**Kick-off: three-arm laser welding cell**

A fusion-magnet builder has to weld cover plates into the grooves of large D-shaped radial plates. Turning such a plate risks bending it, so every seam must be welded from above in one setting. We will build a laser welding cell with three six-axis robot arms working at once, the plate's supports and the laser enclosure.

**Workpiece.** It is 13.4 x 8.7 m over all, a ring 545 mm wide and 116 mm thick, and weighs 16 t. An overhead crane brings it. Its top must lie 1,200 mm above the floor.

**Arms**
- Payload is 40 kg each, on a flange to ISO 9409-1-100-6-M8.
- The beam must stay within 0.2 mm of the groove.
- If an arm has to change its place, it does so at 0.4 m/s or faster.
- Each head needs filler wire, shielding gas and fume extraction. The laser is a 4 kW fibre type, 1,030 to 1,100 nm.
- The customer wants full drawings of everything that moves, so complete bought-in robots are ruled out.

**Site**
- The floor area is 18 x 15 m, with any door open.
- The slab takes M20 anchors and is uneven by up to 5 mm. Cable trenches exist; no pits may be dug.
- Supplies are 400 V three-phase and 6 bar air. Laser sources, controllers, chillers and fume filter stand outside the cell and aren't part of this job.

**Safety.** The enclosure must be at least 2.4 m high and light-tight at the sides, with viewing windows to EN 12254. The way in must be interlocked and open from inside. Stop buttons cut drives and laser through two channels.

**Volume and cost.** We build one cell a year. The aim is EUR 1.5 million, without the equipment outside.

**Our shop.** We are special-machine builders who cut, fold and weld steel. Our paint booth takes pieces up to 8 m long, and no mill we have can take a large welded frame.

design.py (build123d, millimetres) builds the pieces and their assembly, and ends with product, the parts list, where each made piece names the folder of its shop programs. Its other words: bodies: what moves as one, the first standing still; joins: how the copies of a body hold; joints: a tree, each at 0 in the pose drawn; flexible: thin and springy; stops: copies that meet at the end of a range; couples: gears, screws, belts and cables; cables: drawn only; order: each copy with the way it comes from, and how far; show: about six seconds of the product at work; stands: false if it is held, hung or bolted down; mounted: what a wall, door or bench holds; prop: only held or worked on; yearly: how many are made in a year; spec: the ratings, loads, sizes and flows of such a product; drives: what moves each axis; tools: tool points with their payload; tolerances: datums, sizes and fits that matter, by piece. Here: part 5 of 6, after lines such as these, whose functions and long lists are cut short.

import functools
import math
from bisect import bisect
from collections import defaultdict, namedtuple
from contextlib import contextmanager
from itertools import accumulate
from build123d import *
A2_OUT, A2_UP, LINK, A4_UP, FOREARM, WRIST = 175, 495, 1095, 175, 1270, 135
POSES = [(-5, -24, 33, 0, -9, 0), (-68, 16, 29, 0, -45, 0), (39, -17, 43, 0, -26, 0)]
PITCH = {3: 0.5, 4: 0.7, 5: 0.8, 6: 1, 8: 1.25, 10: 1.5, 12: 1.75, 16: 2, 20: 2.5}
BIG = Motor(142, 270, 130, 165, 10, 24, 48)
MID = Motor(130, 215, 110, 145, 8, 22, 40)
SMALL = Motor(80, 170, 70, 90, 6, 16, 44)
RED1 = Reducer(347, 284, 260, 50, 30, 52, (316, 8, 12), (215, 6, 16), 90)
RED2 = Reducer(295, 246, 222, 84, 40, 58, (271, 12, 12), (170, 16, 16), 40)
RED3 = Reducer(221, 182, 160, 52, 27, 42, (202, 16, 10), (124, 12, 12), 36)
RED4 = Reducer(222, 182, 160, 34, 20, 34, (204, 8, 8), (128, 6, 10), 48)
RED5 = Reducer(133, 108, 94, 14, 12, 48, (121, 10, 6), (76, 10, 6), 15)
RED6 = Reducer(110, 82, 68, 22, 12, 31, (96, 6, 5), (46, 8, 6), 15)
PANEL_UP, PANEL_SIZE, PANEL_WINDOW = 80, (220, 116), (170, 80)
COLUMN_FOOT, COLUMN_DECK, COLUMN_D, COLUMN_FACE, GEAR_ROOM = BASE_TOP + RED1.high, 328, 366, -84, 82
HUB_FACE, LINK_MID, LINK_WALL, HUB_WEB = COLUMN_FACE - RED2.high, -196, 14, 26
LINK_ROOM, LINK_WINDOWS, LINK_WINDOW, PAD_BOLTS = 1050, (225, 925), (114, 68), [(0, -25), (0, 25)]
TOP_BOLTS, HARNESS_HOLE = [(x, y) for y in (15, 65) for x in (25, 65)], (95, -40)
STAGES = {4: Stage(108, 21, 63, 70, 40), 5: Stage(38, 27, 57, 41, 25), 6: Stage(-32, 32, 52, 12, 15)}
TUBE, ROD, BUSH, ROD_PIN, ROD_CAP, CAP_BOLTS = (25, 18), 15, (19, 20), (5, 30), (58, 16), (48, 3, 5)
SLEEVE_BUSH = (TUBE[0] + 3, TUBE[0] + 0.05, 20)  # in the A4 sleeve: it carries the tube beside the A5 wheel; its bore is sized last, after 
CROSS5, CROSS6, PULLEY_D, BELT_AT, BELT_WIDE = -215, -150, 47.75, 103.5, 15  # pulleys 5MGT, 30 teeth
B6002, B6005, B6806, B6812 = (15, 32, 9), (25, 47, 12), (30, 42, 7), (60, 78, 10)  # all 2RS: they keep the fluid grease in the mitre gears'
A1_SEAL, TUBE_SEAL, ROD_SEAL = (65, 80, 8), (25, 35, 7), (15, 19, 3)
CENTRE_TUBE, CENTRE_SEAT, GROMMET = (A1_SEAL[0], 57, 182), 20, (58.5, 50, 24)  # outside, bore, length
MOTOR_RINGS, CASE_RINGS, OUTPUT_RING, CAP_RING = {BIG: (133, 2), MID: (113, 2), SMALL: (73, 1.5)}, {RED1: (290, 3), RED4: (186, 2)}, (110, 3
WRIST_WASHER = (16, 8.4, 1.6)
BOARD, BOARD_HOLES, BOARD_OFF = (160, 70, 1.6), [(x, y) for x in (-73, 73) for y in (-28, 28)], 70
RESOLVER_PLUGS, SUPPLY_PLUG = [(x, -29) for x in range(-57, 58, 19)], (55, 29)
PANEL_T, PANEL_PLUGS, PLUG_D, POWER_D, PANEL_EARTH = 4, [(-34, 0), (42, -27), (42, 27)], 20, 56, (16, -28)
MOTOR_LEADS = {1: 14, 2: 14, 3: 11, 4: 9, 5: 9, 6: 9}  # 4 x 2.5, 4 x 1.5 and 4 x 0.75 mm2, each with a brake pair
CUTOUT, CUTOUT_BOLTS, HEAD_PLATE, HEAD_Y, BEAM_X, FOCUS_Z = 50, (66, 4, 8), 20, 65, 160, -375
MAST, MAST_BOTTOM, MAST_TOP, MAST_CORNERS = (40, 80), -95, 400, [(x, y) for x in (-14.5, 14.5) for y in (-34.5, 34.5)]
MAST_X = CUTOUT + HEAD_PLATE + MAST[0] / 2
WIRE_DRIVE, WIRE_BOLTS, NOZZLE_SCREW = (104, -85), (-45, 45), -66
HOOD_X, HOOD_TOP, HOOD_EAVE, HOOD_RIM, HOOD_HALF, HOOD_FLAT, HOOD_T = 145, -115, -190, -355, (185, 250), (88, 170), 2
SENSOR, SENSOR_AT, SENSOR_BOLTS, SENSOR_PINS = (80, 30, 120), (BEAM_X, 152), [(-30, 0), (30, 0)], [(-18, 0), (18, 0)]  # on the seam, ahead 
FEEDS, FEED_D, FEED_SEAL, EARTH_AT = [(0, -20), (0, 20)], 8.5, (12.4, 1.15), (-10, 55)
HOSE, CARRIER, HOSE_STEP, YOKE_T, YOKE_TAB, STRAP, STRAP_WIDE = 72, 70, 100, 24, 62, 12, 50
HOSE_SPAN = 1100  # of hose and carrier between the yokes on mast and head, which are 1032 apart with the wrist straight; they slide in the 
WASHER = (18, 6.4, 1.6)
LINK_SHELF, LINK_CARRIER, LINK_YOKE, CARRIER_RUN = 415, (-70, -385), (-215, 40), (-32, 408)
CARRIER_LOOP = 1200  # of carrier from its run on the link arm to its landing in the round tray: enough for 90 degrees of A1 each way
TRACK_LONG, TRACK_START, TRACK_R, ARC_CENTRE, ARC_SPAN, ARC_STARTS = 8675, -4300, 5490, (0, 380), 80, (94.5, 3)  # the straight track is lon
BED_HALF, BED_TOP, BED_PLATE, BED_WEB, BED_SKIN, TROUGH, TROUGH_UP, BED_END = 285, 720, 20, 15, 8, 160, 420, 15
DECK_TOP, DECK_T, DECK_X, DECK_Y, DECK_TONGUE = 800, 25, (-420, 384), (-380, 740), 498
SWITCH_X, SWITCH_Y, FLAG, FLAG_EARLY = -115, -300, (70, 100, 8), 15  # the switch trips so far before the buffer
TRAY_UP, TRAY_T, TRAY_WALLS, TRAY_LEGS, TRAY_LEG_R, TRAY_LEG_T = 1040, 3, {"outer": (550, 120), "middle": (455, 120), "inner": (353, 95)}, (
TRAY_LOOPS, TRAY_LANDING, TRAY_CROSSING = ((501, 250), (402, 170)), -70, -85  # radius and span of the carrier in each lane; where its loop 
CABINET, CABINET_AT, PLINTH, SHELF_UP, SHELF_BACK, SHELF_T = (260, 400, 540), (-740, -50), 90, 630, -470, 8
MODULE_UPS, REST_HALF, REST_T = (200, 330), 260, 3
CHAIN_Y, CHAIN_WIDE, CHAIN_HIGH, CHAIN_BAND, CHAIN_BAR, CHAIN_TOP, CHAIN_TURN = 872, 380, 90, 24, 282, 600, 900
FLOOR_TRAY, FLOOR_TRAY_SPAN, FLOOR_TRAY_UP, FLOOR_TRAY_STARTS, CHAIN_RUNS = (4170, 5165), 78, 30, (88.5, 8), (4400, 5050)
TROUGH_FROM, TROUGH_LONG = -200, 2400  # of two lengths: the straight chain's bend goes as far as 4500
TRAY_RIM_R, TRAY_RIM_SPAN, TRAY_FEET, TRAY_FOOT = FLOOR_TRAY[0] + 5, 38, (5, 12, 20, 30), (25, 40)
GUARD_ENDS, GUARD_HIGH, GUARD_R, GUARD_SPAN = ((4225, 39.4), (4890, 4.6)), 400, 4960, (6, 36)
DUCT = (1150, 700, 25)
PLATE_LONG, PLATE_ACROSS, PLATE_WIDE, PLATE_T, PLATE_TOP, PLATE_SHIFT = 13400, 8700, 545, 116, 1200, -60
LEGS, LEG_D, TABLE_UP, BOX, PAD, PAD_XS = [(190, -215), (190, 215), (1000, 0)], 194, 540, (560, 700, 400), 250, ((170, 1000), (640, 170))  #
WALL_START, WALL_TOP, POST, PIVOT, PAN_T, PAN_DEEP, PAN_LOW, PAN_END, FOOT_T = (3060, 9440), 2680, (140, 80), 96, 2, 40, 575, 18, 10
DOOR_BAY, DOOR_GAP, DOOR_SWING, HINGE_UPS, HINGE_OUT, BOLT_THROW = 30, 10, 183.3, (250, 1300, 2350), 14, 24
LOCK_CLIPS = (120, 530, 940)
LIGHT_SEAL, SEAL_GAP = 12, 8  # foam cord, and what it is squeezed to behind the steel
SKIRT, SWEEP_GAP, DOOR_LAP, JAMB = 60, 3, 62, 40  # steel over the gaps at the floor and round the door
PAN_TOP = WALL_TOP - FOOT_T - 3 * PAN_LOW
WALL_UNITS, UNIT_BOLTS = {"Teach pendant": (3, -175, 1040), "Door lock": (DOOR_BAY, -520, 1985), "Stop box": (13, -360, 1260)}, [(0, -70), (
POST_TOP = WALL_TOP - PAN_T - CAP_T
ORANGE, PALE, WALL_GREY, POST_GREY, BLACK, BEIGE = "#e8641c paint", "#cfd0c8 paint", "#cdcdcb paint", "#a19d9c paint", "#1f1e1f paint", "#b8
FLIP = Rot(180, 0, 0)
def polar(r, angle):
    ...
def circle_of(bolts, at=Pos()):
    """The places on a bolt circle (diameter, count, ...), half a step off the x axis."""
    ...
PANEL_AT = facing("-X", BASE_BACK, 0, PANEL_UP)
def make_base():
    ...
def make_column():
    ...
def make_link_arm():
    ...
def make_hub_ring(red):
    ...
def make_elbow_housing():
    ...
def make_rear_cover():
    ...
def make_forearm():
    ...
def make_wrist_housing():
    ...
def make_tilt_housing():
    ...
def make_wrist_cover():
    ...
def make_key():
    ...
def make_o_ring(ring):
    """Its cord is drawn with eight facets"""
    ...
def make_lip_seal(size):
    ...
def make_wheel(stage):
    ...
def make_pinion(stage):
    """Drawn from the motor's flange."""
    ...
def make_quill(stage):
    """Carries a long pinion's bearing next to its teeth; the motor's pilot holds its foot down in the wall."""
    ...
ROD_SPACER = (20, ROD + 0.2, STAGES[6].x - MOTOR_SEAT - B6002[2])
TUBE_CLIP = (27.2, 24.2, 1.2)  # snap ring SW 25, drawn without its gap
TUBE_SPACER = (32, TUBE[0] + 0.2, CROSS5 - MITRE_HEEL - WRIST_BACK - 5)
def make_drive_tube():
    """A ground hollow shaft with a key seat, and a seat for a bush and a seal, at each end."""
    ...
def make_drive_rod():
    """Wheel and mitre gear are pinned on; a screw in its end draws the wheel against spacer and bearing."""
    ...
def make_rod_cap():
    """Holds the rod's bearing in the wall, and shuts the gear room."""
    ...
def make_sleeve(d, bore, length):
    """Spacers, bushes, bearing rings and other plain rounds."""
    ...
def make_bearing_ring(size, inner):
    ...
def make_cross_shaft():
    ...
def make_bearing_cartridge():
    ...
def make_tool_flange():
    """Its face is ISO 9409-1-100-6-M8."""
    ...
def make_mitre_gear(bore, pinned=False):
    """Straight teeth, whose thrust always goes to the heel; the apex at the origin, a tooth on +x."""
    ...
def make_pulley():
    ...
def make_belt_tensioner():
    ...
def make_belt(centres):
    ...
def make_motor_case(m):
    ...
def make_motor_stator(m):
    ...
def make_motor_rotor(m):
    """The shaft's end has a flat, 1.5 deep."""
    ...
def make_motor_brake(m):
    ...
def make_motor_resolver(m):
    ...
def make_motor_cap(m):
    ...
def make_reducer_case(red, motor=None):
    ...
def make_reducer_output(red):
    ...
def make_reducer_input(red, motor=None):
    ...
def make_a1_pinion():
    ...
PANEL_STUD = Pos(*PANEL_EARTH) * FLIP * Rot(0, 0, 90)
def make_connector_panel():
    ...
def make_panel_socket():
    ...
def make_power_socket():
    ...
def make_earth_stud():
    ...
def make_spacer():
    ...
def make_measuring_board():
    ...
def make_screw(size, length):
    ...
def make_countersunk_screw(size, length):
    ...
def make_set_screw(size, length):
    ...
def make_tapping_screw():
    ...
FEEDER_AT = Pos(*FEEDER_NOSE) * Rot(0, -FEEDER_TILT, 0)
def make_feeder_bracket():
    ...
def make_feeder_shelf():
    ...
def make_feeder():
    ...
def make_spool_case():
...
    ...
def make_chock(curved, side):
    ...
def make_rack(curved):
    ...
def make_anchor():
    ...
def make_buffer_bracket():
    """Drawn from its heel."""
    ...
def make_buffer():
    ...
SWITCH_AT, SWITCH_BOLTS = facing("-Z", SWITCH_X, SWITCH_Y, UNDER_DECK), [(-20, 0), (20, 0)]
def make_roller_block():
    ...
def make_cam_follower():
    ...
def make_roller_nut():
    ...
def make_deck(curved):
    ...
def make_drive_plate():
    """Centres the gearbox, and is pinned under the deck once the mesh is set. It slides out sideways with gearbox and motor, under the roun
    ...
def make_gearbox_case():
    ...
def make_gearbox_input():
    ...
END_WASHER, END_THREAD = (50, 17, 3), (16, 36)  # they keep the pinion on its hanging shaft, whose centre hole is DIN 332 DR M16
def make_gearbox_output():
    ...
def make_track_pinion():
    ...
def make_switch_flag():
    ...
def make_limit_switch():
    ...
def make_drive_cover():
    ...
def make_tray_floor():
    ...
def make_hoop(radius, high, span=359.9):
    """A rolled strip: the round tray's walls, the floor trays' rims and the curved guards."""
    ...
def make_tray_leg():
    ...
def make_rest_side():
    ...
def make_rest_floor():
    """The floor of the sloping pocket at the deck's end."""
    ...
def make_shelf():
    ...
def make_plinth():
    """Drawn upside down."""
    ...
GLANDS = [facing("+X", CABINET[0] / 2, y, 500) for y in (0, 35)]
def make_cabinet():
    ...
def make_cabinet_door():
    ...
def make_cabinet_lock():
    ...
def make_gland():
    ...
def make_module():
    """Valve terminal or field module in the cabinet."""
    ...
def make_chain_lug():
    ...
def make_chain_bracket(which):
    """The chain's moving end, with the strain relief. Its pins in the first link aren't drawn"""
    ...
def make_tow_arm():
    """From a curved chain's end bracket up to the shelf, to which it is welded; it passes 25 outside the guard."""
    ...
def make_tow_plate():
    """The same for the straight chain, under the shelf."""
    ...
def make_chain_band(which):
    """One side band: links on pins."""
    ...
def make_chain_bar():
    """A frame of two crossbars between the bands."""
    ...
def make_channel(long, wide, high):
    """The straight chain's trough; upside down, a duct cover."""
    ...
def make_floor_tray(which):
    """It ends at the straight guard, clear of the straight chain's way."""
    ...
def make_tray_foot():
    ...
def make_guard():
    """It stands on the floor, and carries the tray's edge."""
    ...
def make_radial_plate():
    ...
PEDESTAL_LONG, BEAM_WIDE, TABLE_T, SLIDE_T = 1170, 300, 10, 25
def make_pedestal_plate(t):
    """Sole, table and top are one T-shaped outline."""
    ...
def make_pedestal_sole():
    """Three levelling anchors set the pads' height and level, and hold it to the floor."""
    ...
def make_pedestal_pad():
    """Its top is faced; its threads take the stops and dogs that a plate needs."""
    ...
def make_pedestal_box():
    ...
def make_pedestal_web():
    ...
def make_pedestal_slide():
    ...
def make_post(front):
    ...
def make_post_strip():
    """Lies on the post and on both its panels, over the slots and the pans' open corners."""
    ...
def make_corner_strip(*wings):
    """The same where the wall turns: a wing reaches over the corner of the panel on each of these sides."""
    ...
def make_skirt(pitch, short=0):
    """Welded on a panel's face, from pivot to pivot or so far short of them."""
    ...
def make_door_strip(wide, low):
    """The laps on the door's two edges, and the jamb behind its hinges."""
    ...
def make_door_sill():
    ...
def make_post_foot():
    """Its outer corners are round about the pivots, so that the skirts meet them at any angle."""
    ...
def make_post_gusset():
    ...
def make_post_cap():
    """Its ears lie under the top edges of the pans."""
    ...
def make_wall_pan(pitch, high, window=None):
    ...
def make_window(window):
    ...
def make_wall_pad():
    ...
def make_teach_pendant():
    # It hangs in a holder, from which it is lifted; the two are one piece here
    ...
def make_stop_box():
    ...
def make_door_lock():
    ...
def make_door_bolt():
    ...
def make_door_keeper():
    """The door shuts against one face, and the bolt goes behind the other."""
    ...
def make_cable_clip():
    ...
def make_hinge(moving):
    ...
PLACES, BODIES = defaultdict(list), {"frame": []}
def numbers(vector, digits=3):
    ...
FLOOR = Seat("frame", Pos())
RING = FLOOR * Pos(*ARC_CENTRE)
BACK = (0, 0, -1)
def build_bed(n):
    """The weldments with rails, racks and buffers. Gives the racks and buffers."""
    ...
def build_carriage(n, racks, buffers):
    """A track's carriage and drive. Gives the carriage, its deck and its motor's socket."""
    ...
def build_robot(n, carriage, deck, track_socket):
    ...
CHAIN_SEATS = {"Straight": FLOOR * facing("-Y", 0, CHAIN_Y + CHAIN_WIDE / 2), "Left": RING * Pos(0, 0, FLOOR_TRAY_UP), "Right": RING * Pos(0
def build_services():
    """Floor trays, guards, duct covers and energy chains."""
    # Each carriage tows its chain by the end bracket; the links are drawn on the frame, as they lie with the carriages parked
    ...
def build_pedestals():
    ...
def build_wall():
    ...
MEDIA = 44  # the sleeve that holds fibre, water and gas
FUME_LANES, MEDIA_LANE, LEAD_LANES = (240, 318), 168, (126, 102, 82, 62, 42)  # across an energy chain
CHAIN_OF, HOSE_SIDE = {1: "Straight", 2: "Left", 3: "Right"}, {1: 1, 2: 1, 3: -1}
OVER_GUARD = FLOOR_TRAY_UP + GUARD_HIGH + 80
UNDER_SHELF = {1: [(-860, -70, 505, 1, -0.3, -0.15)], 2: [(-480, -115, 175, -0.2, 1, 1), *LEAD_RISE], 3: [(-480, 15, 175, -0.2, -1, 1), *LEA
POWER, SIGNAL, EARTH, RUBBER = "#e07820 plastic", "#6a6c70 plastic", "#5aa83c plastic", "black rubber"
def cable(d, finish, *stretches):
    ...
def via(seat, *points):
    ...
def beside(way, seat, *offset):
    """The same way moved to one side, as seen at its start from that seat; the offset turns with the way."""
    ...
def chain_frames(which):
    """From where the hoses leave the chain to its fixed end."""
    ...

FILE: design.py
def lay_carriage(n, carriage, base, track_socket):
    """From the chain through shelf and plinth to the cabinet, the arm's panel and the track motor."""
    mouth, (x, y), window = chain_frames(CHAIN_OF[n])[0].on(carriage.body), CABINET_AT, SHELF_UP + PLINTH - 52
    trunk = via(mouth, (0, 0, LEAD_LANES[2], -1, 0, 0)) + via(carriage, *UNDER_SHELF[n])
    leads = [beside(trunk, mouth, 0, 0.01, lane - LEAD_LANES[2]) for lane in LEAD_LANES]
    plugs = [via(base * PANEL_AT, (*at, PANEL_T + 26, *BACK)) for at in PANEL_PLUGS]

    def to_deck(start, through, across, top):
        return via(carriage, (x - 15, start, SHELF_UP - 45, 0, 0, 1), (x + 118, through, window, 1, 0, 0), (-542, across, 760, 0, 0, 1), (-462, across, top, 1, 0, 0))

    cable(22, RUBBER, leads[0], to_deck(y + 5, y + 5, PANEL_PLUGS[0][0], DECK_TOP + PANEL_UP), plugs[0])
    cable(14, RUBBER, leads[1], to_deck(y + 35, y + 35, PANEL_PLUGS[1][0], DECK_TOP + PANEL_UP - PANEL_PLUGS[1][1]), plugs[1])
    along = via(carriage, (-300, -274, 818, 1, -0.1, 0), (200, -274, 818, 1, 0, 0), (278, -195, 840, 0, 1, 0.4), (278, -85, 925, 0, 0.3, 1)) + via(track_socket, (0, 0, 0, *BACK))
    cable(14, RUBBER, leads[2], to_deck(y - 80, y - 90, y - 90, 850), along)
    cable(6, SIGNAL, via(base * PANEL_AT, (*PANEL_PLUGS[2], PANEL_T + 26, 0, 0, 1)), via(carriage, (-450, 0, 835, 0, -1, -0.2), (-415, -150, 826, 0.5, -1, 0.1), (-370, -225, 850, 1, -1, 0)), beside(along, carriage, 0, 0, 10.2))
    cable(14, "#2d63c8 plastic", leads[3], via(carriage, (x + 10, y + 60, SHELF_UP - 30, 0, 0, 1), (x + 25, y + 60, 740, 0, 0, 1), (x + 70, y + 44, SHELF_UP + PLINTH + MODULE_UPS[0] - 38, 0, 0, 1)))
    module = lambda across: via(carriage, (x - 25, across, 730, 0, 0, 1), (x - 25, across, 985, 0, 0, 1), (x + 40, across, SHELF_UP + PLINTH + MODULE_UPS[1], 1, 0, 0))
    cable(14, RUBBER, leads[4], via(carriage, (x - 25, y + 73, SHELF_UP - 30, 0, 0, 1)), module(y + 73))
    cable(5, RUBBER, via(carriage * SWITCH_AT, (0, 20, 30, 0, 1, 0)),
          via(carriage, (SWITCH_X, -405, 782, 0, 0, 1), (-160, -376, 822, -1, 0.3, 0), (-400, -372, 822, -1, 0.1, 0), (-545, -230, 740, 0, 0.5, -1), (x + 125, y - 130, window, -1, 0.2, 0)), module(y - 73))


MEDIA_WAYS = {1: [(-900, -150, 560, 0, -1, 0)], 2: [(-445, -10, 320, 0, 1, 1), (-620, 170, OVER_GUARD, -1, 0.1, 0.1), (-860, -60, OVER_GUARD, 0, -1, 0)],
              3: [(-445, -110, 320, 0, -1, 1), (-510, -280, OVER_GUARD + 30, -0.7, -0.8, 1)]}


def lay_media(n, carriage):
    """From the chain and the cabinet into the carrier in the round tray, and on from its outer lane to the inner."""
    mouth, (outer, span), (inner, inner_span) = chain_frames(CHAIN_OF[n])[0].on(carriage.body), *TRAY_LOOPS

    def in_tray(r, angle, up=0):
        return via(carriage * Rot(0, 0, angle), (r, 0, TRAY_UP + TRAY_T + CARRIER / 2 + up, 0, -1, 0))

    entry, cabinet = TRAY_CROSSING + span, carriage * Pos(*CABINET_AT, SHELF_UP + PLINTH)
    cable(MEDIA, BEIGE, via(mouth, (0, 0, MEDIA_LANE, -1, 0, 0)), via(carriage, *MEDIA_WAYS[n], (-610, -410, 700, 0.3, 0, 1), (-550, -410, 1060, 0.1, 0.2, 1)),
          in_tray(outer + 30, entry + 36, 135), in_tray(outer - 6, entry))
    for gland, z, finish, out in zip(GLANDS, MODULE_UPS, ("#2d63c8 plastic", RUBBER), (-150, -135)):
        down = z - gland.position.Z
        cable(8, finish, via(cabinet * gland, (0, down, -90, *BACK), (0, down + 55, out, 0, 1, 0), (0, -70, out, 0, 1, 0), (0, 0, -50, 0, 0, 1), (0, 0, 30, 0, 0, 1), (45, -45, 85, 1, -1, 0)),
              in_tray(outer + 20, entry, 0.6 * out + 90))
    last = TRAY_LANDING + inner_span - 360  # it comes down into the inner lane beyond the loop's way
    cable(CARRIER - 8, "black plastic", in_tray(outer, TRAY_CROSSING), in_tray(outer - 6, TRAY_CROSSING - 45, 122), in_tray(outer - 28, TRAY_CROSSING - 80, 122),
          in_tray(inner + 8, last + 50, 122), in_tray(inner, last))


def carrier_loop(n, carriage, start):
    """From the link arm back, down and forward again along the inner lane: two bends of one radius, which swing back as far as the spare length goes."""
    top, lane, floor = (carriage.at.inverse() * start.at).position, TRAY_LOOPS[1][0], TRAY_UP + TRAY_T + CARRIER / 2
    lean, first, drop = -math.radians(POSES[n - 1][1]), math.atan2(top.Y, top.X), top.Z - floor
    landing = (math.radians(TRAY_LANDING) - first) * lane
    radius = lambda swing: drop / (math.sin(lean) + 2 * math.sin(swing) + 1)
    ahead = lambda swing, slope: radius(swing) * (2 * math.cos(swing) - math.cos(lean) - math.cos(slope))
    length = lambda swing: radius(swing) * (lean + 2 * swing + math.pi / 2) + landing - ahead(swing, math.pi / 2)
    swing = min(map(math.radians, range(120)), key=lambda swing: abs(length(swing) - CARRIER_LOOP))

    def point(along, slope):
        up = radius(swing) * (1 - math.sin(slope))
        return (carriage * Rot(0, 0, math.degrees(first + along / lane))).point(lane + (math.hypot(top.X, top.Y) - lane) * up / drop, 0, floor + up, 0, math.sin(slope), -math.cos(slope))

    return [start.point(0, 0, 0, *BACK), *(point(ahead(swing, slope), slope) for slope in (-swing, 0, math.pi / 2)), point(landing, math.pi / 2)]


def lay_harness(base, column, link, house, sockets):
    """Power and resolver lead of each motor: up the A1 bore, through the link arm and into the elbow housing."""
    bore = via(base, (-110, 0, 24, 1, 0, 0), (0, 0, 134, 0, 0, 1)) + via(column, (0, 0, COLUMN_DECK + 5, 0, 0, 1))
    arm = (via(column, (-8, -75, 405, 0, -1, 0.1), (-90, -280, 400, -0.2, -1, 0.5))  # with slack to cross the hub when A2 leans forward
           + via(link, (-160, -330, 130, 1.2, 0.3, 1), (0, -256, LINK_WINDOWS[0], 0, 1, 0.7), (0, LINK_MID, 340, 0, 0, 1), (0, LINK_MID, 810, 0, 0, 1), (0, -250, LINK_WINDOWS[1], 0, -1, 0.7),
                 (65, -310, 950, 1, 0, 0), (160, -215, 860, 0, 1, -0.8), (90, -55, 760, -1, 0.3, -0.2))
           + via(house, (115, -40, -230, -0.6, 0, 1), (*HARNESS_HOLE, -140, 0, 0, 1), (*HARNESS_HOLE, -85, 0, 0, 1), (92, 20, -25, 0, 1, 0.1), (92, 140, -15, 0, 1, 0), (37, 195, -10, -1, 0, 0), (-40, 195, -10, -1, 0, 0)))
    plug = lambda axis: via(sockets[axis], (0, 0, 0, *BACK))
    tails = {1: via(column, (0, 0, 535, 0, 0, 1)), 2: via(column, (0, 70, 405, 0, 1, 0.4), (35, 190, 480, 0.2, 1, 0.4)),
             3: via(house, (-88, 205, -20, -1, 0, 0), (-122, 176, -12, 0, -1, 0.3), (-88, 146, 0, 1, 0, 0)),
             4: via(house, (-85, 185, 60, 0, -0.1, 1), (-100, 165, 200, -0.2, -0.2, 1), (-180, 130, 268, -1, -0.4, 0.1), (-228, 70, 265, 0, -1, 0), (-228, 12, 255, 0, -1, 0)),
             5: via(house, (-108, 185, 55, -0.1, -0.1, 1), (-135, 160, 170, -0.2, -0.2, 1), (-192, 136, 227, -1, 0, 0), (-228, 101, 227, 0, -1, 0)),
             6: via(house, (-125, 180, 40, -0.5, -0.3, 1), (-192, 141, 130, -1, -0.1, 0.2), (-228, 106, 130, 0, -1, 0))}
    board = base * PANEL_AT * FLIP * Pos(0, 0, BOARD_OFF + 9)
    for axis, tail in tails.items():
        way = bore + arm * (axis > 2)
        d, across = MOTOR_LEADS[axis], PANEL_PLUGS[0][0]
        y, z = polar(d + 0.5, 60 * (2 - axis))
        inlet = via(base * PANEL_AT, (across + y, -z, PANEL_T - 12, *BACK)) + via(base, (-346 + z / 2, across + y, 52, 0.4, 0, -1), (-305, across + y, 22 + z, 1, 0, 0))
        cable(d, POWER if axis < 3 else RUBBER, inlet, beside(way, base, 0, y, z), tail, plug(axis))
        lead = beside(way[-1:] + tail + plug(axis), column if axis < 3 else house, 0, d / 2 + 2.7, 0)[1:]
        cable(5, SIGNAL if axis < 3 else RUBBER, via(board, (*RESOLVER_PLUGS[axis - 1], 0, 0, 0, 1)), beside(way, base, 0, *polar(d + 5, 60 * (2 - axis) - 30)), lead)
    cable(5, EARTH, via(base * PANEL_AT, (across + 20, 10, PANEL_T - 12, *BACK), (-14, -8, -28, 0, -1, 0), (-10, -26, -15, 0.6, -0.4, 1)), via(base * PANEL_AT * PANEL_STUD, (0, 14, 7, 0, -1, 0)))
    for at, (x, y), side in zip(PANEL_PLUGS[1:], (SUPPLY_PLUG, RESOLVER_PLUGS[6]), (1, -1)):
        cable(5, SIGNAL, via(base * PANEL_AT, (*at, PANEL_T - 12, *BACK)), via(board, (x - 30, 44 * side, -2, 0, 0, 1), (x - 15, 38 * side, 19, 1, -0.6 * side, 0), (x, y, 0, *BACK)))


def lay_hoses(n, carriage, column, link, house, head):
    """Two fume hoses, the cable carrier and the wire conduit."""
    mouth, side = chain_frames(CHAIN_OF[n])[0].on(carriage.body), HOSE_SIDE[n]
    low, mast, end = link * LINK_YOKE_AT, house * MAST_YOKE, head * HEAD_YOKE * Pos(0, 0, YOKE_T)

    def to_head(ring):
        first, last = mast.point(0, -ring * HOSE_STEP, YOKE_T / 2, 0, 0, 1), end.point(0, ring * HOSE_STEP, 0, *BACK)
        chord = Vector(last[1]) - Vector(first[1])
        sag = Vector(house.way(0, 1, 0)).cross(chord).normalized() * 0.44 * math.sqrt(HOSE_SPAN ** 2 - chord.length ** 2)
        return [first, [house.body, numbers(Vector(first[1]) + chord / 2 + sag), numbers(chord.normalized())], last]

    for k, lane in enumerate(FUME_LANES):
        x, y = -824 + 80 * k, CABINET_AT[1] + side * 335 - 55 * (n == 1)
        over = [(-382, y - 350 * side, 290 + 80 * k, 0, side, 0.25), (-560, y + 55 * side, OVER_GUARD - 15 + 80 * k, -1, 0.15 * side, 0.3)] * (n > 1)
        rise = via(mouth, (0, 0, lane, -1, 0, 0)) + via(carriage, *over, (x, y, 800, 0, 0, 1), (x, y, 1180, 0, 0, 1))
        cable(HOSE, BEIGE, rise, via(carriage, *HOSE_LOOPS[n](k)), via(low, (0, (k - 1) * HOSE_STEP, YOKE_T / 2, 0, 0, 1)),
              via(house, (150 - 20 * k, 390 - 80 * k, 20, 0, 0.2, 1), (90 - 20 * k, 300 - 170 * k, 600, 0, -0.4 - 0.2 * k, 1)), to_head(1 - 2 * k))
    clamp = link * LINK_CLAMP_AT
    cable(CARRIER - 8, "black plastic", carrier_loop(n, carriage, clamp * Pos(0, 0, CARRIER_RUN[0])))
    cable(CARRIER - 8, "black plastic", via(clamp, (0, 0, CARRIER_RUN[1], 0, 0, 1)), via(link, (-170, -190, 1025, -0.4, 1, 0), (-200, 130, 960, 0.6, 1, -0.2)),
          via(house, (40, 300, 20, 0, 0, 1), (70, 210, 600, 0.1, -0.4, 1)), to_head(0))
    feeder, elbow = house * FEEDER_AT, head * ELBOW_AT * Pos(ELBOW_R, 0) * Rot(0, ELBOW_BEND, 0) * Pos(-ELBOW_R, 0)
    cable(36, RUBBER, via(feeder, (45, -10, 45, 1, 0, 0)), via(house, (520, -262, 200, 1, 0, -1.3), (860, -245, -170, 1, 0, 0.1), (1120, -235, 250, 0.4, 0, 1)), via(elbow, (0, 0, 0, *BACK)))
    cable(12, RUBBER, via(feeder, (25, 65, 60, 1, 0, 0)), via(house, (250, -90, 560, 0, 1, 0.6), (120, 130, 690, -0.7, 1, 0.2)))
    cable(8, "#b8c4d8 plastic", via(feeder, (30, 15, 165, 1, 0, 0), (110, -25, 150, 0, -1, -0.4), (12, -65, 120, -1, 0, 0)))


# The slack of the fume hoses between the cabinet and the link arm, as each arm stands
HOSE_LOOPS = {1: lambda k: [(-600 + 40 * k, 470 - 50 * k, 1500 - 40 * k, 1, 1, 0), (-230, 650 - 90 * k, 1420 - 30 * k, 1, 0, -0.3), (10 - 30 * k, 390 - 80 * k, 1350, -0.1, -1, 0)],
              2: lambda k: [(-500, 430 - 40 * k, 1500 - 70 * k, 1, 0.3, 0), (60 - 70 * k, 360 - 60 * k, 1520 - 20 * k, 1, -0.6, 0.4)],
              3: lambda k: [(-700 + 40 * k, -150, 1520 - 70 * k, 0.2, 1, 0), (-480 + 50 * k, 330 - 70 * k, 1420 - 30 * k, 1, 0.1, -0.1)]}


def lay_head(head):
    """What leaves the carrier at the head: fibre, water, air, earth, and the leads of wire drive, seam sensor and collision cutout."""
    end, middle = head * HEAD_YOKE * Pos(0, 0, YOKE_T), head * Pos(0, HEAD_Y)
    drive_y, earth_y = WIRE_DRIVE[1] - HEAD_Y, EARTH_AT[0] - HEAD_Y
    for d, finish, (x, y), way in (
            (12, "#d8c83a plastic", (8, 0), [(BEAM_X, 0, 400, *BACK)]),
            (8, "#2d8fd8 plastic", (18, 14), [(200, 20, 410, 0.5, 0, -1), (BEAM_X + 68, 14, 295, *BACK), (BEAM_X + 30, 14, 255, -1, 0, 0)]),
            (8, "#c8326a plastic", (18, -14), [(200, -20, 410, 0.5, 0, -1), (BEAM_X + 68, -14, 295, *BACK), (BEAM_X + 30, -14, 255, -1, 0, 0)]),
            (8, "#2d63c8 plastic", (-8, 14), [(MAST_X, 20, MAST_TOP + 12, *BACK)]),
            (8, "#2d63c8 plastic", (-8, -14), [(MAST_X, -20, MAST_TOP + 12, *BACK)]),
            (8, EARTH, (4, -26), [(108, -54, 380, 0, -0.2, -1), (92, -80, 250, -0.1, 0, -1), (CUTOUT + HEAD_PLATE + 7, earth_y, EARTH_AT[1] + 14, *BACK)]),
            (7, RUBBER, (-12, -26), [(85, -52, 380, 0, -0.1, -1), (WIRE_DRIVE[0], -70, 170, *BACK), (WIRE_DRIVE[0], drive_y + 31, 120, 0, -1, 0)]),
            (7, RUBBER, (4, 26), [(108, 52, 380, 0, 0.1, -1), (105, 58, 220, 0, 0.2, -1), (118, 130, 60, 0.3, 0.4, -1), (*SENSOR_AT, MAST_BOTTOM + 10, *BACK), (*SENSOR_AT, HOOD_TOP, *BACK)]),
            (5, RUBBER, (-24, -14), [(62, -55, 400, -0.3, -0.2, -1), (32, -HEAD_Y, 150, *BACK), (32, -HEAD_Y, 42, *BACK)])):
        cable(d, finish, via(end, (x, y, 0, *BACK), (x, y, -YOKE_T, *BACK)), via(middle, *way))
    first, angle, radius, last = NOZZLE
    mouth = head * NOZZLE_AT * Pos(radius, 0, -first) * Rot(0, -angle, 0) * Pos(-radius, 0)
    cable(4, "white plastic", via(head * NOZZLE_AT, (0, 0, 0, *BACK), (0, 0, -first, *BACK)), via(mouth, (0, 0, 0, *BACK), (0, 0, -last, *BACK)))  # the wire's liner; the gas flows round it


def lay_cables(n, carriage, chain, sockets, track_socket):
    base, column, link, house, _, _, head = chain
    lay_carriage(n, carriage, base, track_socket)
    lay_media(n, carriage)
    lay_harness(base, column, link, house, sockets)
    lay_hoses(n, carriage, column, link, house, head)
    lay_head(head)


def lay_wall_cables(units):
    """The pendant's cable hangs in turns beside it, the lock's crosses to the hinges' post; all go into conduits in the floor, to the controllers."""
    def to_floor(unit, x, off):
        up = WALL_UNITS[unit][2]
        return via(units[unit].on("frame"), (x, 60 - up, off, 0, -1, 0), (x, -up, off, 0, -1, 0))

    turns = [point for k in range(3) for point in ((150 - 8 * k, -380, 42 + 12 * k, 0, 1, 0), (310, -130 - 10 * k, 45 + 12 * k, 1, 0, 0), (470 + 10 * k, -400, 48 + 12 * k, 0, -1, 0), (320, -720 - 60 * k, 51 + 12 * k, -1, 0, 0))]
    cable(8, "#5a4a4c plastic", via(units["Teach pendant"], (-120, -100, 47, 0, -1, 0), (-20, -620, 47, 1, -0.2, 0), *turns[:-1]), to_floor("Teach pendant", 490, 87))
    lock = units["Door lock"]
    cable(6, WALL_GREY, via(lock, (25, -40, 15, 1, 0, 0), (LOCK_CLIPS[-1] + 10, -40, 15, 1, 0, 0)), via(lock.on("frame"), (1130, -300, 110, 0.6, -1, 0), (1330, -700, 60, 0, -1, 0)), to_floor("Door lock", 1340, 80))
    cable(8, RUBBER, via(units["Stop box"], (0, 110, 15, 0, 1, 0), (0, WALL_UNITS["Stop box"][2], 15, 0, 1, 0)))


ROBOTS = (1, 2, 3)
BEDS = {robot: build_bed(robot) for robot in ROBOTS}
build_services()
CARRIAGES = {robot: build_carriage(robot, *BEDS[robot]) for robot in ROBOTS}
build_pedestals()
for robot in ROBOTS:
    build_robot(robot, *CARRIAGES[robot])
build_wall()


def copies(piece, shape):
    return [at * shape for at in PLACES[piece]]


if __name__ == "__main__":
    assembly = Compound(children=[
        *copies("Base", make_base()),  # Base
        *copies("Column", make_column()),  # Column
        *copies("Centre tube", make_sleeve(*CENTRE_TUBE)),  # Centre tube
        *copies("Link arm", make_link_arm()),  # Link arm
        *copies("A2 hub ring", make_hub_ring(RED2)),  # A2 hub ring
        *copies("A3 hub ring", make_hub_ring(RED3)),  # A3 hub ring
        *copies("Elbow housing", make_elbow_housing()),  # Elbow housing
        *copies("Rear cover", make_rear_cover()),  # Rear cover
        *copies("Forearm", make_forearm()),  # Forearm
        *copies("Wrist housing", make_wrist_housing()),  # Wrist housing
        *copies("Tilt housing", make_tilt_housing()),  # Tilt housing
        *copies("Wrist cover", make_wrist_cover()),  # Wrist cover
        *copies("A4 wheel", make_wheel(STAGES[4])),  # A4 wheel
        *copies("A4 pinion", make_pinion(STAGES[4])),  # A4 pinion
        *copies("A5 wheel", make_wheel(STAGES[5])),  # A5 wheel
        *copies("A5 pinion", make_pinion(STAGES[5])),  # A5 pinion
        *copies("A6 wheel", make_wheel(STAGES[6])),  # A6 wheel
        *copies("A6 pinion", make_pinion(STAGES[6])),  # A6 pinion
        *copies("A4 quill", make_quill(STAGES[4])),  # A4 quill
        *copies("A5 quill", make_quill(STAGES[5])),  # A5 quill
        *copies("Drive tube", make_drive_tube()),  # Drive tube
        *copies("Drive rod", make_drive_rod()),  # Drive rod
        *copies("Rod cap", make_rod_cap()),  # Rod cap
        *copies("Tube spacer", make_sleeve(*TUBE_SPACER)),  # Tube spacer
        *copies("Circlip 25", make_sleeve(*TUBE_CLIP)),  # Circlip 25
        *copies("Rod spacer", make_sleeve(*ROD_SPACER)),  # Rod spacer
        *copies("Cross shaft", make_cross_shaft()),  # Cross shaft
        *copies("Bearing cartridge", make_bearing_cartridge()),  # Bearing cartridge
        *copies("Tool flange", make_tool_flange()),  # Tool flange
        *copies("Tube bush", make_sleeve(BUSH[0], ROD + 0.05, BUSH[1])),  # Tube bush
        *copies("Sleeve bush", make_sleeve(*SLEEVE_BUSH)),  # Sleeve bush
        *copies("Thrust washer", make_sleeve(40, TUBE[0] + 0.1, 2.9)),  # Thrust washer
        *copies("Bearing 6002 inner", make_bearing_ring(B6002, True)),  # Bearing 6002 inner
        *copies("Bearing 6002 outer", make_bearing_ring(B6002, False)),  # Bearing 6002 outer
        *copies("Bearing 6005 inner", make_bearing_ring(B6005, True)),  # Bearing 6005 inner
        *copies("Bearing 6005 outer", make_bearing_ring(B6005, False)),  # Bearing 6005 outer
        *copies("Bearing 6806 inner", make_bearing_ring(B6806, True)),  # Bearing 6806 inner
        *copies("Bearing 6806 outer", make_bearing_ring(B6806, False)),  # Bearing 6806 outer
        *copies("Bearing 6812 inner", make_bearing_ring(B6812, True)),  # Bearing 6812 inner
        *copies("Bearing 6812 outer", make_bearing_ring(B6812, False)),  # Bearing 6812 outer
        *copies("Mitre gear", make_mitre_gear(ROD)),  # Mitre gear
        *copies("Tube mitre gear", make_mitre_gear(TUBE[0])),  # Tube mitre gear
        *copies("Rod mitre gear", make_mitre_gear(ROD, True)),  # Rod mitre gear
        *copies("Pulley", make_pulley()),  # Pulley
        *copies("Key", make_key()),  # Key
        *copies("A5 belt", make_belt(CROSS5)),  # A5 belt
        *copies("A6 belt", make_belt(CROSS6)),  # A6 belt
        *copies("Belt tensioner", make_belt_tensioner()),  # Belt tensioner
        *copies("Middle bush", make_sleeve(TUBE[1] - 0.25, ROD + 0.3, 30)),  # Middle bush
        *copies("Rod washer", make_sleeve(34, ROD + 0.1, 2.9)),  # Rod washer
        *copies("Column grommet", make_sleeve(*GROMMET)),  # Column grommet
        *copies("Elbow grommet", make_sleeve(45.5, 38, 46)),  # Elbow grommet
        *copies("A1 seal", make_lip_seal(A1_SEAL)),  # A1 seal
        *copies("Tube seal", make_lip_seal(TUBE_SEAL)),  # Tube seal
        *copies("Rod seal", make_lip_seal(ROD_SEAL)),  # Rod seal
        *copies("O-ring 35x1.5", make_o_ring(CAP_RING)),  # O-ring 35x1.5
        *copies("O-ring 110x3", make_o_ring(OUTPUT_RING)),  # O-ring 110x3
        *copies("O-ring 186x2", make_o_ring(CASE_RINGS[RED4])),  # O-ring 186x2
        *copies("O-ring 290x3", make_o_ring(CASE_RINGS[RED1])),  # O-ring 290x3
        *copies("O-ring 73x1.5", make_o_ring(MOTOR_RINGS[SMALL])),  # O-ring 73x1.5
        *copies("O-ring 113x2", make_o_ring(MOTOR_RINGS[MID])),  # O-ring 113x2
        *copies("O-ring 133x2", make_o_ring(MOTOR_RINGS[BIG])),  # O-ring 133x2
        *copies("Large motor case", make_motor_case(BIG)),  # Large motor case
        *copies("Large motor stator", make_motor_stator(BIG)),  # Large motor stator
        *copies("Large motor rotor", make_motor_rotor(BIG)),  # Large motor rotor
        *copies("Large motor brake", make_motor_brake(BIG)),  # Large motor brake
        *copies("Large motor resolver", make_motor_resolver(BIG)),  # Large motor resolver
        *copies("Large motor cap", make_motor_cap(BIG)),  # Large motor cap
        *copies("Middle motor case", make_motor_case(MID)),  # Middle motor case
        *copies("Middle motor stator", make_motor_stator(MID)),  # Middle motor stator
        *copies("Middle motor rotor", make_motor_rotor(MID)),  # Middle motor rotor
        *copies("Middle motor brake", make_motor_brake(MID)),  # Middle motor brake
        *copies("Middle motor resolver", make_motor_resolver(MID)),  # Middle motor resolver
        *copies("Middle motor cap", make_motor_cap(MID)),  # Middle motor cap
        *copies("Small motor case", make_motor_case(SMALL)),  # Small motor case
        *copies("Small motor stator", make_motor_stator(SMALL)),  # Small motor stator
        *copies("Small motor rotor", make_motor_rotor(SMALL)),  # Small motor rotor
        *copies("Small motor brake", make_motor_brake(SMALL)),  # Small motor brake
        *copies("Small motor resolver", make_motor_resolver(SMALL)),  # Small motor resolver
        *copies("Small motor cap", make_motor_cap(SMALL)),  # Small motor cap
        *copies("A1 reducer case", make_reducer_case(RED1)),  # A1 reducer case
        *copies("A1 reducer output", make_reducer_output(RED1)),  # A1 reducer output
        *copies("A1 reducer input", make_reducer_input(RED1)),  # A1 reducer input
        *copies("A2 reducer case", make_reducer_case(RED2, BIG)),  # A2 reducer case
        *copies("A2 reducer output", make_reducer_output(RED2)),  # A2 reducer output
        *copies("A2 reducer input", make_reducer_input(RED2, BIG)),  # A2 reducer input
        *copies("A3 reducer case", make_reducer_case(RED3, MID)),  # A3 reducer case
        *copies("A3 reducer output", make_reducer_output(RED3)),  # A3 reducer output
        *copies("A3 reducer input", make_reducer_input(RED3, MID)),  # A3 reducer input
        *copies("A4 reducer case", make_reducer_case(RED4)),  # A4 reducer case
        *copies("A4 reducer output", make_reducer_output(RED4)),  # A4 reducer output
        *copies("A4 reducer input", make_reducer_input(RED4)),  # A4 reducer input
        *copies("A5 reducer case", make_reducer_case(RED5)),  # A5 reducer case
        *copies("A5 reducer output", make_reducer_output(RED5)),  # A5 reducer output
        *copies("A5 reducer input", make_reducer_input(RED5)),  # A5 reducer input
        *copies("A6 reducer case", make_reducer_case(RED6)),  # A6 reducer case
        *copies("A6 reducer output", make_reducer_output(RED6)),  # A6 reducer output
        *copies("A6 reducer input", make_reducer_input(RED6)),  # A6 reducer input
        *copies("A1 input gear", make_a1_pinion()),  # A1 input gear
        *copies("Connector panel", make_connector_panel()),  # Connector panel
        *copies("Panel socket", make_panel_socket()),  # Panel socket
        *copies("Board spacer", make_spacer()),  # Board spacer
        *copies("Measuring board", make_measuring_board()),  # Measuring board
        *copies("Feeder bracket", make_feeder_bracket()),  # Feeder bracket
        *copies("Feeder shelf", make_feeder_shelf()),  # Feeder shelf
        *copies("Wire feeder", make_feeder()),  # Wire feeder
        *copies("Spool case", make_spool_case()),  # Spool case
        *copies("Hose yoke", make_yoke(3)),  # Hose yoke
        *copies("Carrier clamp", make_yoke(1)),  # Carrier clamp
        *copies("Hose mast", make_hose_mast()),  # Hose mast
        *copies("Head strap", make_head_strap()),  # Head strap
        *copies("Link strap", make_link_strap()),  # Link strap
        *copies("Head hose", make_head_hose()),  # Head hose
        *copies("Wide washer", make_sleeve(*WASHER)),  # Wide washer
        *copies("Washer M8", make_sleeve(*WRIST_WASHER)),  # Washer M8
        *copies("Air fitting", make_air_fitting()),  # Air fitting
        *copies("Feed seal", make_feed_seal()),  # Feed seal
        *copies("Earth stud", make_earth_stud()),  # Earth stud
        *copies("Power socket", make_power_socket()),  # Power socket
        *copies("Hose clip", make_hose_clip()),  # Hose clip
        *copies("Link carrier", make_link_carrier()),  # Link carrier
        *copies("Outer tray carrier", make_tray_carrier(*TRAY_LOOPS[0])),  # Outer tray carrier
        *copies("Inner tray carrier", make_tray_carrier(*TRAY_LOOPS[1])),  # Inner tray carrier
        *copies("Collision cutout", make_collision_cutout()),  # Collision cutout
        *copies("Head plate", make_head_plate()),  # Head plate
        *copies("Head mast", make_head_mast()),  # Head mast
        *copies("Cross jet", make_cross_jet()),  # Cross jet
        *copies("Welding optics", make_optics()),  # Welding optics
        *copies("Wire drive", make_wire_drive()),  # Wire drive
        *copies("Wire drive elbow", make_wire_elbow()),  # Wire drive elbow
        *copies("Wire nozzle", make_wire_nozzle()),  # Wire nozzle
        *copies("Seam sensor", make_seam_sensor()),  # Seam sensor
        *copies("Hood left", make_hood_half(1)),  # Hood left
        *copies("Hood right", make_hood_half(-1)),  # Hood right
        *copies("Hood end", make_hood_end()),  # Hood end
        *copies("Hose spigot", make_sleeve(HOSE - 9, HOSE - 13, 70)),  # Hose spigot
        *copies("Straight sole", make_sole(False)),  # Straight sole
        *copies("Straight trough floor", make_trough_floor(False)),  # Straight trough floor
        *copies("Straight ledge", make_ledge(False)),  # Straight ledge
        *copies("Straight deck", make_deck(False)),  # Straight deck
        *copies("Straight rack", make_rack(False)),  # Straight rack
        *copies("Straight pinion", make_track_pinion()),  # Straight pinion
        *copies("Curved sole", make_sole(True)),  # Curved sole
        *copies("Curved trough floor", make_trough_floor(True)),  # Curved trough floor
        *copies("Curved ledge", make_ledge(True)),  # Curved ledge
        *copies("Curved deck", make_deck(True)),  # Curved deck
        *copies("Curved rack", make_rack(True)),  # Curved rack
        *copies("Curved pinion", make_track_pinion()),  # Curved pinion
        *copies("Straight web", make_web(False, 1)),  # Straight web
        *copies("Straight trough wall", make_trough_wall(False, 1)),  # Straight trough wall
        *copies("Straight cap", make_cap(False, 1)),  # Straight cap
        *copies("Straight rail", make_rail(False, 1)),  # Straight rail
        *copies("Straight chock", make_chock(False, 1)),  # Straight chock
        *copies("Outer web", make_web(True, 1)),  # Outer web
        *copies("Outer trough wall", make_trough_wall(True, 1)),  # Outer trough wall
        *copies("Outer cap", make_cap(True, 1)),  # Outer cap
        *copies("Outer rail", make_rail(True, 1)),  # Outer rail
        *copies("Outer chock", make_chock(True, 1)),  # Outer chock
        *copies("Inner web", make_web(True, -1)),  # Inner web
        *copies("Inner trough wall", make_trough_wall(True, -1)),  # Inner trough wall
        *copies("Inner cap", make_cap(True, -1)),  # Inner cap
        *copies("Inner rail", make_rail(True, -1)),  # Inner rail
        *copies("Inner chock", make_chock(True, -1)),  # Inner chock
        *copies("Web strip", make_web_strip()),  # Web strip
        *copies("Bulkhead", make_bulkhead()),  # Bulkhead
        *copies("Bed end", make_bed_end()),  # Bed end
        *copies("Splice plate", make_splice_plate()),  # Splice plate
        *copies("Buffer bracket", make_buffer_bracket()),  # Buffer bracket
        *copies("Levelling anchor", make_anchor()),  # Levelling anchor
        *copies("Buffer", make_buffer()),  # Buffer
        *copies("Roller block", make_roller_block()),  # Roller block
        *copies("Cam follower", make_cam_follower()),  # Cam follower
        *copies("Roller nut", make_roller_nut()),  # Roller nut
        *copies("Switch flag", make_switch_flag()),  # Switch flag
        *copies("Track gearbox case", make_gearbox_case()),  # Track gearbox case
        *copies("Track gearbox input", make_gearbox_input()),  # Track gearbox input
        *copies("Track gearbox output", make_gearbox_output()),  # Track gearbox output
        *copies("End washer", make_sleeve(*END_WASHER)),  # End washer
        *copies("Limit switch", make_limit_switch()),  # Limit switch
        *copies("Drive cover", make_drive_cover()),  # Drive cover
        *copies("Drive plate", make_drive_plate()),  # Drive plate
        *copies("Tray floor", make_tray_floor()),  # Tray floor
        *copies("Tray leg", make_tray_leg()),  # Tray leg
        *copies("Tray outer wall", make_hoop(*TRAY_WALLS["outer"])),  # Tray outer wall
        *copies("Tray middle wall", make_hoop(*TRAY_WALLS["middle"])),  # Tray middle wall
        *copies("Tray inner wall", make_hoop(*TRAY_WALLS["inner"])),  # Tray inner wall
        *copies("Rest side", make_rest_side()),  # Rest side
        *copies("Rest floor", make_rest_floor()),  # Rest floor
        *copies("Cabinet shelf", make_shelf()),  # Cabinet shelf
        *copies("Plinth", make_plinth()),  # Plinth
        *copies("Tow arm", make_tow_arm()),  # Tow arm
        *copies("Tow plate", make_tow_plate()),  # Tow plate
        *copies("Cabinet", make_cabinet()),  # Cabinet
        *copies("Cabinet door", make_cabinet_door()),  # Cabinet door
        *copies("Cabinet lock", make_cabinet_lock()),  # Cabinet lock
        *copies("Gland", make_gland()),  # Gland
        *copies("Valve terminal", make_module()),  # Valve terminal
        *copies("Field module", make_module()),  # Field module
        *copies("Straight chain band", make_chain_band("Straight")),  # Straight chain band
        *copies("Straight chain bar", make_chain_bar()),  # Straight chain bar
        *copies("Straight chain bracket", make_chain_bracket("Straight")),  # Straight chain bracket
        *copies("Left chain band", make_chain_band("Left")),  # Left chain band
        *copies("Left chain bar", make_chain_bar()),  # Left chain bar
        *copies("Left chain bracket", make_chain_bracket("Left")),  # Left chain bracket
        *copies("Right chain band", make_chain_band("Right")),  # Right chain band
        *copies("Right chain bar", make_chain_bar()),  # Right chain bar
        *copies("Right chain bracket", make_chain_bracket("Right")),  # Right chain bracket

        *copies("Chain trough", make_channel(TROUGH_LONG, CHAIN_WIDE + 30, 60)),  # Chain trough
        *copies("Duct cover", make_channel(*DUCT)),  # Duct cover
        *copies("Left floor tray", make_floor_tray("Left")),  # Left floor tray
        *copies("Right floor tray", make_floor_tray("Right")),  # Right floor tray
        *copies("Floor tray inner rim", make_hoop(TRAY_RIM_R, FLOOR_TRAY_UP - TRAY_T, TRAY_RIM_SPAN)),  # Floor tray inner rim
        *copies("Floor tray outer rim", make_hoop(FLOOR_TRAY[1] - 10, FLOOR_TRAY_UP - TRAY_T, FLOOR_TRAY_SPAN)),  # Floor tray outer rim
        *copies("Tray foot", make_tray_foot()),  # Tray foot
        *copies("Chain lug", make_chain_lug()),  # Chain lug
        *copies("Chain guard", make_guard()),  # Chain guard
        *copies("Curved guard", make_hoop(GUARD_R, GUARD_HIGH, GUARD_SPAN[1] - GUARD_SPAN[0])),  # Curved guard
        *copies("Radial plate", make_radial_plate()),  # Radial plate
        *copies("Pedestal sole", make_pedestal_sole()),  # Pedestal sole
        *copies("Pedestal plate", make_pedestal_plate(TABLE_T)),  # Pedestal plate
        *copies("Pedestal top", make_pedestal_plate(BED_PLATE)),  # Pedestal top
        *copies("Pedestal box", make_pedestal_box()),  # Pedestal box
        *copies("Pedestal web", make_pedestal_web()),  # Pedestal web
        *copies("Pedestal slide", make_pedestal_slide()),  # Pedestal slide
        *copies("Pedestal leg", make_sleeve(LEG_D, LEG_D - 12, TABLE_UP - BED_PLATE)),  # Pedestal leg
        *copies("Pedestal pad", make_pedestal_pad()),  # Pedestal pad
        *copies("Post", make_post(False)),  # Post
        *copies("Front post", make_post(True)),  # Front post
        *copies("Post strip", make_post_strip()),  # Post strip
        *copies("Corner strip", make_corner_strip(-1, 1)),  # Corner strip
        *copies("Hinge post strip", make_corner_strip(1)),  # Hinge post strip
        *copies("Lock post strip", make_corner_strip(-1)),  # Lock post strip
        *copies("Post foot", make_post_foot()),  # Post foot
        *copies("Post gusset", make_post_gusset()),  # Post gusset
        *copies("Post cap", make_post_cap()),  # Post cap
        *copies("Low pan 860", make_wall_pan(860, PAN_LOW)),  # Low pan 860
        *copies("Skirt 860", make_skirt(860)),  # Skirt 860
        *copies("High pan 860", make_wall_pan(860, PAN_TOP)),  # High pan 860
        *copies("Low pan 980", make_wall_pan(980, PAN_LOW)),  # Low pan 980
        *copies("Skirt 980", make_skirt(980)),  # Skirt 980
        *copies("Low pan 1170", make_wall_pan(1170, PAN_LOW)),  # Low pan 1170
        *copies("Skirt 1170", make_skirt(1170)),  # Skirt 1170
        *copies("High pan 1170", make_wall_pan(1170, PAN_TOP)),  # High pan 1170
        *copies("Low pan 1300", make_wall_pan(1300, PAN_LOW)),  # Low pan 1300
        *copies("Skirt 1300", make_skirt(1300, DOOR_LAP - PAN_END)),  # Skirt 1300
        *copies("Low pan 1530", make_wall_pan(1530, PAN_LOW)),  # Low pan 1530
        *copies("Skirt 1530", make_skirt(1530)),  # Skirt 1530
        *copies("High pan 1530", make_wall_pan(1530, PAN_TOP)),  # High pan 1530
        *copies("Low pan 1720", make_wall_pan(1720, PAN_LOW)),  # Low pan 1720
        *copies("Skirt 1720", make_skirt(1720)),  # Skirt 1720
        *copies("High pan 1720", make_wall_pan(1720, PAN_TOP)),  # High pan 1720
        *copies("Low pan 1860", make_wall_pan(1860, PAN_LOW)),  # Low pan 1860
        *copies("Skirt 1860", make_skirt(1860)),  # Skirt 1860
        *copies("High pan 1860", make_wall_pan(1860, PAN_TOP)),  # High pan 1860
        *copies("Large window pan 1720", make_wall_pan(1720, PAN_TOP, "Large")),  # Large window pan 1720
        *copies("Large window", make_window("Large")),  # Large window
        *copies("Middle window pan 980", make_wall_pan(980, PAN_TOP, "Middle")),  # Middle window pan 980
        *copies("Middle window", make_window("Middle")),  # Middle window
        *copies("Small window pan 980", make_wall_pan(980, PAN_TOP, "Small")),  # Small window pan 980
        *copies("Small window", make_window("Small")),  # Small window
        *copies("Small window pan 1300", make_wall_pan(1300, PAN_TOP - 2 * DOOR_GAP, "Small")),  # Small window pan 1300
        *copies("Dowel 12x30", make_sleeve(12, 0, 30)),  # Dowel 12x30
        *copies("Dowel 8x16", make_sleeve(8, 0, 16)),  # Dowel 8x16
        *copies("Dowel 8x60", make_sleeve(8, 0, 60)),  # Dowel 8x60
        *copies("Dowel 5x30", make_sleeve(ROD_PIN[0], 0, ROD_PIN[1])),  # Dowel 5x30
        *copies("Tapping screw", make_tapping_screw()),  # Tapping screw
        *copies("Wall pad", make_wall_pad()),  # Wall pad
        *copies("Teach pendant", make_teach_pendant()),  # Teach pendant
        *copies("Door lock", make_door_lock()),  # Door lock
        *copies("Door bolt", make_door_bolt()),  # Door bolt
        *copies("Door keeper", make_door_keeper()),  # Door keeper
        *copies("Hinge lap", make_door_strip(DOOR_LAP, SWEEP_GAP)),  # Hinge lap
        *copies("Lock lap", make_door_strip(DOOR_LAP + JAMB, SWEEP_GAP)),  # Lock lap
        *copies("Door jamb", make_door_strip(JAMB, FOOT_T)),  # Door jamb
        *copies("Door sill", make_door_sill()),  # Door sill
        *copies("Hinge pin", make_hinge(False)),  # Hinge pin
        *copies("Hinge eye", make_hinge(True)),  # Hinge eye
        *copies("Stop box", make_stop_box()),  # Stop box
        *copies("Light seal", make_sleeve(LIGHT_SEAL, 0, POST_TOP - FOOT_T)),  # Light seal
        *copies("Cable clip", make_cable_clip()),  # Cable clip
        *copies("Countersunk screw M12x45", make_countersunk_screw(12, 45)),  # Countersunk screw M12x45
        *copies("Screw M4x8", make_screw(4, 8)),  # Screw M4x8
        *copies("Screw M5x16", make_screw(5, 16)),  # Screw M5x16
        *copies("Screw M5x20", make_screw(5, 20)),  # Screw M5x20
        *copies("Screw M5x25", make_screw(5, 25)),  # Screw M5x25
        *copies("Screw M5x30", make_screw(5, 30)),  # Screw M5x30
        *copies("Screw M6x8", make_screw(6, 8)),  # Screw M6x8
        *copies("Screw M6x12", make_screw(6, 12)),  # Screw M6x12
        *copies("Screw M6x16", make_screw(6, 16)),  # Screw M6x16
        *copies("Screw M6x20", make_screw(6, 20)),  # Screw M6x20
        *copies("Screw M6x25", make_screw(6, 25)),  # Screw M6x25
        *copies("Screw M6x30", make_screw(6, 30)),  # Screw M6x30
        *copies("Screw M6x35", make_screw(6, 35)),  # Screw M6x35
        *copies("Screw M8x20", make_screw(8, 20)),  # Screw M8x20
        *copies("Screw M8x25", make_screw(8, 25)),  # Screw M8x25
        *copies("Screw M8x30", make_screw(8, 30)),  # Screw M8x30
        *copies("Screw M8x35", make_screw(8, 35)),  # Screw M8x35
        *copies("Screw M8x50", make_screw(8, 50)),  # Screw M8x50
        *copies("Screw M8x55", make_screw(8, 55)),  # Screw M8x55
        *copies("Screw M10x25", make_screw(10, 25)),  # Screw M10x25
        *copies("Screw M10x40", make_screw(10, 40)),  # Screw M10x40
        *copies("Screw M10x45", make_screw(10, 45)),  # Screw M10x45
        *copies("Screw M10x55", make_screw(10, 55)),  # Screw M10x55
        *copies("Screw M12x30", make_screw(12, 30)),  # Screw M12x30
        *copies("Screw M12x40", make_screw(12, 40)),  # Screw M12x40
        *copies("Screw M12x45", make_screw(12, 45)),  # Screw M12x45
        *copies("Screw M12x50", make_screw(12, 50)),  # Screw M12x50
        *copies("Screw M12x60", make_screw(12, 60)),  # Screw M12x60
        *copies("Screw M16x30", make_screw(16, 30)),  # Screw M16x30
        *copies("Screw M16x50", make_screw(16, 50)),  # Screw M16x50
        *copies("Screw M16x55", make_screw(16, 55)),  # Screw M16x55
        *copies("Set screw M6x6", make_set_screw(6, 6)),  # Set screw M6x6
        *copies("Set screw M6x8", make_set_screw(6, 8)),  # Set screw M6x8
        *copies("Set screw M8x8", make_set_screw(8, 8)),  # Set screw M8x8
        *copies("Set screw M12x12", make_set_screw(12, 12)),  # Set screw M12x12
    ])


def threads(places, size, depth, male=False, pitch=None):
    return [{"male": male, "d": size, "pitch": pitch or PITCH[size], "from": numbers(at.position), "to": numbers((at * Pos(0, 0, -depth)).position)} for at in places]


def output_threads(red):
    return threads(circle_of(red.out_bolts, Pos(0, 0, red.high)), red.out_bolts[2], 2 * red.out_bolts[2])


def over_seam(turn, out, lift=0, lean=0):
    """The six angles that hold the head square to the track with A1 at turn, the focus so far out of the track and above the plate."""
    reach = (out - WRIST - BEAM_X) / math.cos(math.radians(turn)) - A2_OUT
    up = PLATE_TOP + lift - FOCUS_Z - DECK_TOP - A2_UP
    span, fore = math.hypot(reach, up), math.hypot(FOREARM, A4_UP)
    a2 = math.pi / 2 - math.atan2(up, reach) - math.acos((LINK ** 2 + span ** 2 - fore ** 2) / (2 * LINK * span))
    a3 = math.pi / 2 + math.atan2(A4_UP, FOREARM) - math.acos((LINK ** 2 + fore ** 2 - span ** 2) / (2 * LINK * fore))
    dip, yaw = a2 + a3, -math.radians(turn)
    a4 = math.atan2(-math.sin(yaw), math.sin(dip) * math.cos(yaw))
    a5 = -math.acos(math.cos(dip) * math.cos(yaw))
    a6 = math.atan2(math.cos(dip) * math.sin(yaw), math.sin(dip)) + math.radians(lean)
    return (turn, *(round(math.degrees(a), 1) for a in (a2, a3, a4, a5, a6)))


def welding(across=0, **more):
    """All three heads over their seams."""
    return [over_seam(turn, out + across, **more) for turn, out in ((-10, 1350), (-20, 1050), (20, 1100))]


def move(seconds, travel, poses, **more):
    values = {f"track {n}": round(travel if n == 1 else math.degrees(travel / TRACK_R), 2) for n in ROBOTS}
    values |= {f"A{axis} {n}": round(angle - POSES[n - 1][axis - 1], 1) for n in ROBOTS for axis, angle in enumerate(poses[n - 1], 1)}
    return {"move": values, "seconds": seconds, **more}


product = {
    "name": "Three-arm laser welding cell",
    "yearly": 1,
    "pieces": {
        "Base": {"folder": "base", "material": "cast iron", "finish": ORANGE},
        "Column": {"folder": "column", "material": "ductile iron", "finish": ORANGE},
        "Centre tube": {"folder": "centre_tube", "material": "hardened shaft steel", "finish": "steel"},
        "Link arm": {"folder": "link_arm", "material": "aluminium A356", "finish": ORANGE},
        "A2 hub ring": {"folder": "a2_hub_ring", "material": "wear steel 450 HB", "finish": "blackened steel"},
        "A3 hub ring": {"folder": "a3_hub_ring", "material": "wear steel 450 HB", "finish": "blackened steel"},
        "Elbow housing": {"folder": "elbow_housing", "material": "aluminium A356", "finish": ORANGE},
        "Rear cover": {"folder": "rear_cover", "material": "aluminium A356", "finish": ORANGE},
        "Forearm": {"folder": "forearm", "material": "aluminium A356", "finish": ORANGE},
        "Wrist housing": {"folder": "wrist_housing", "material": "aluminium A356", "finish": ORANGE},
        "Tilt housing": {"folder": "tilt_housing", "material": "aluminium A356", "finish": ORANGE},
        "Wrist cover": {"folder": "wrist_cover", "material": "PA12", "finish": ORANGE},
        "A4 wheel": {"folder": "a4_wheel", "material": "case-hardening steel 16MnCr5", "finish": "steel"},
        "A4 pinion": {"folder": "a4_pinion", "material": "case-hardening steel 16MnCr5", "finish": "steel"},
        "A5 wheel": {"folder": "a5_wheel", "material": "case-hardening steel 16MnCr5", "finish": "steel"},
        "A5 pinion": {"folder": "a5_pinion", "material": "case-hardening steel 16MnCr5", "finish": "steel"},
        "A6 wheel": {"folder": "a6_wheel", "material": "case-hardening steel 16MnCr5", "finish": "steel"},
        "A6 pinion": {"folder": "a6_pinion", "material": "case-hardening steel 16MnCr5", "finish": "steel"},
        "A4 quill": {"folder": "a4_quill", "material": "steel C45", "finish": "steel"},
        "A5 quill": {"folder": "a5_quill", "material": "steel C45", "finish": "steel"},
        "Drive tube": {"folder": "drive_tube", "material": "hardened shaft steel", "finish": "steel"},
        "Drive rod": {"folder": "drive_rod", "material": "hardened shaft steel", "finish": "steel"},
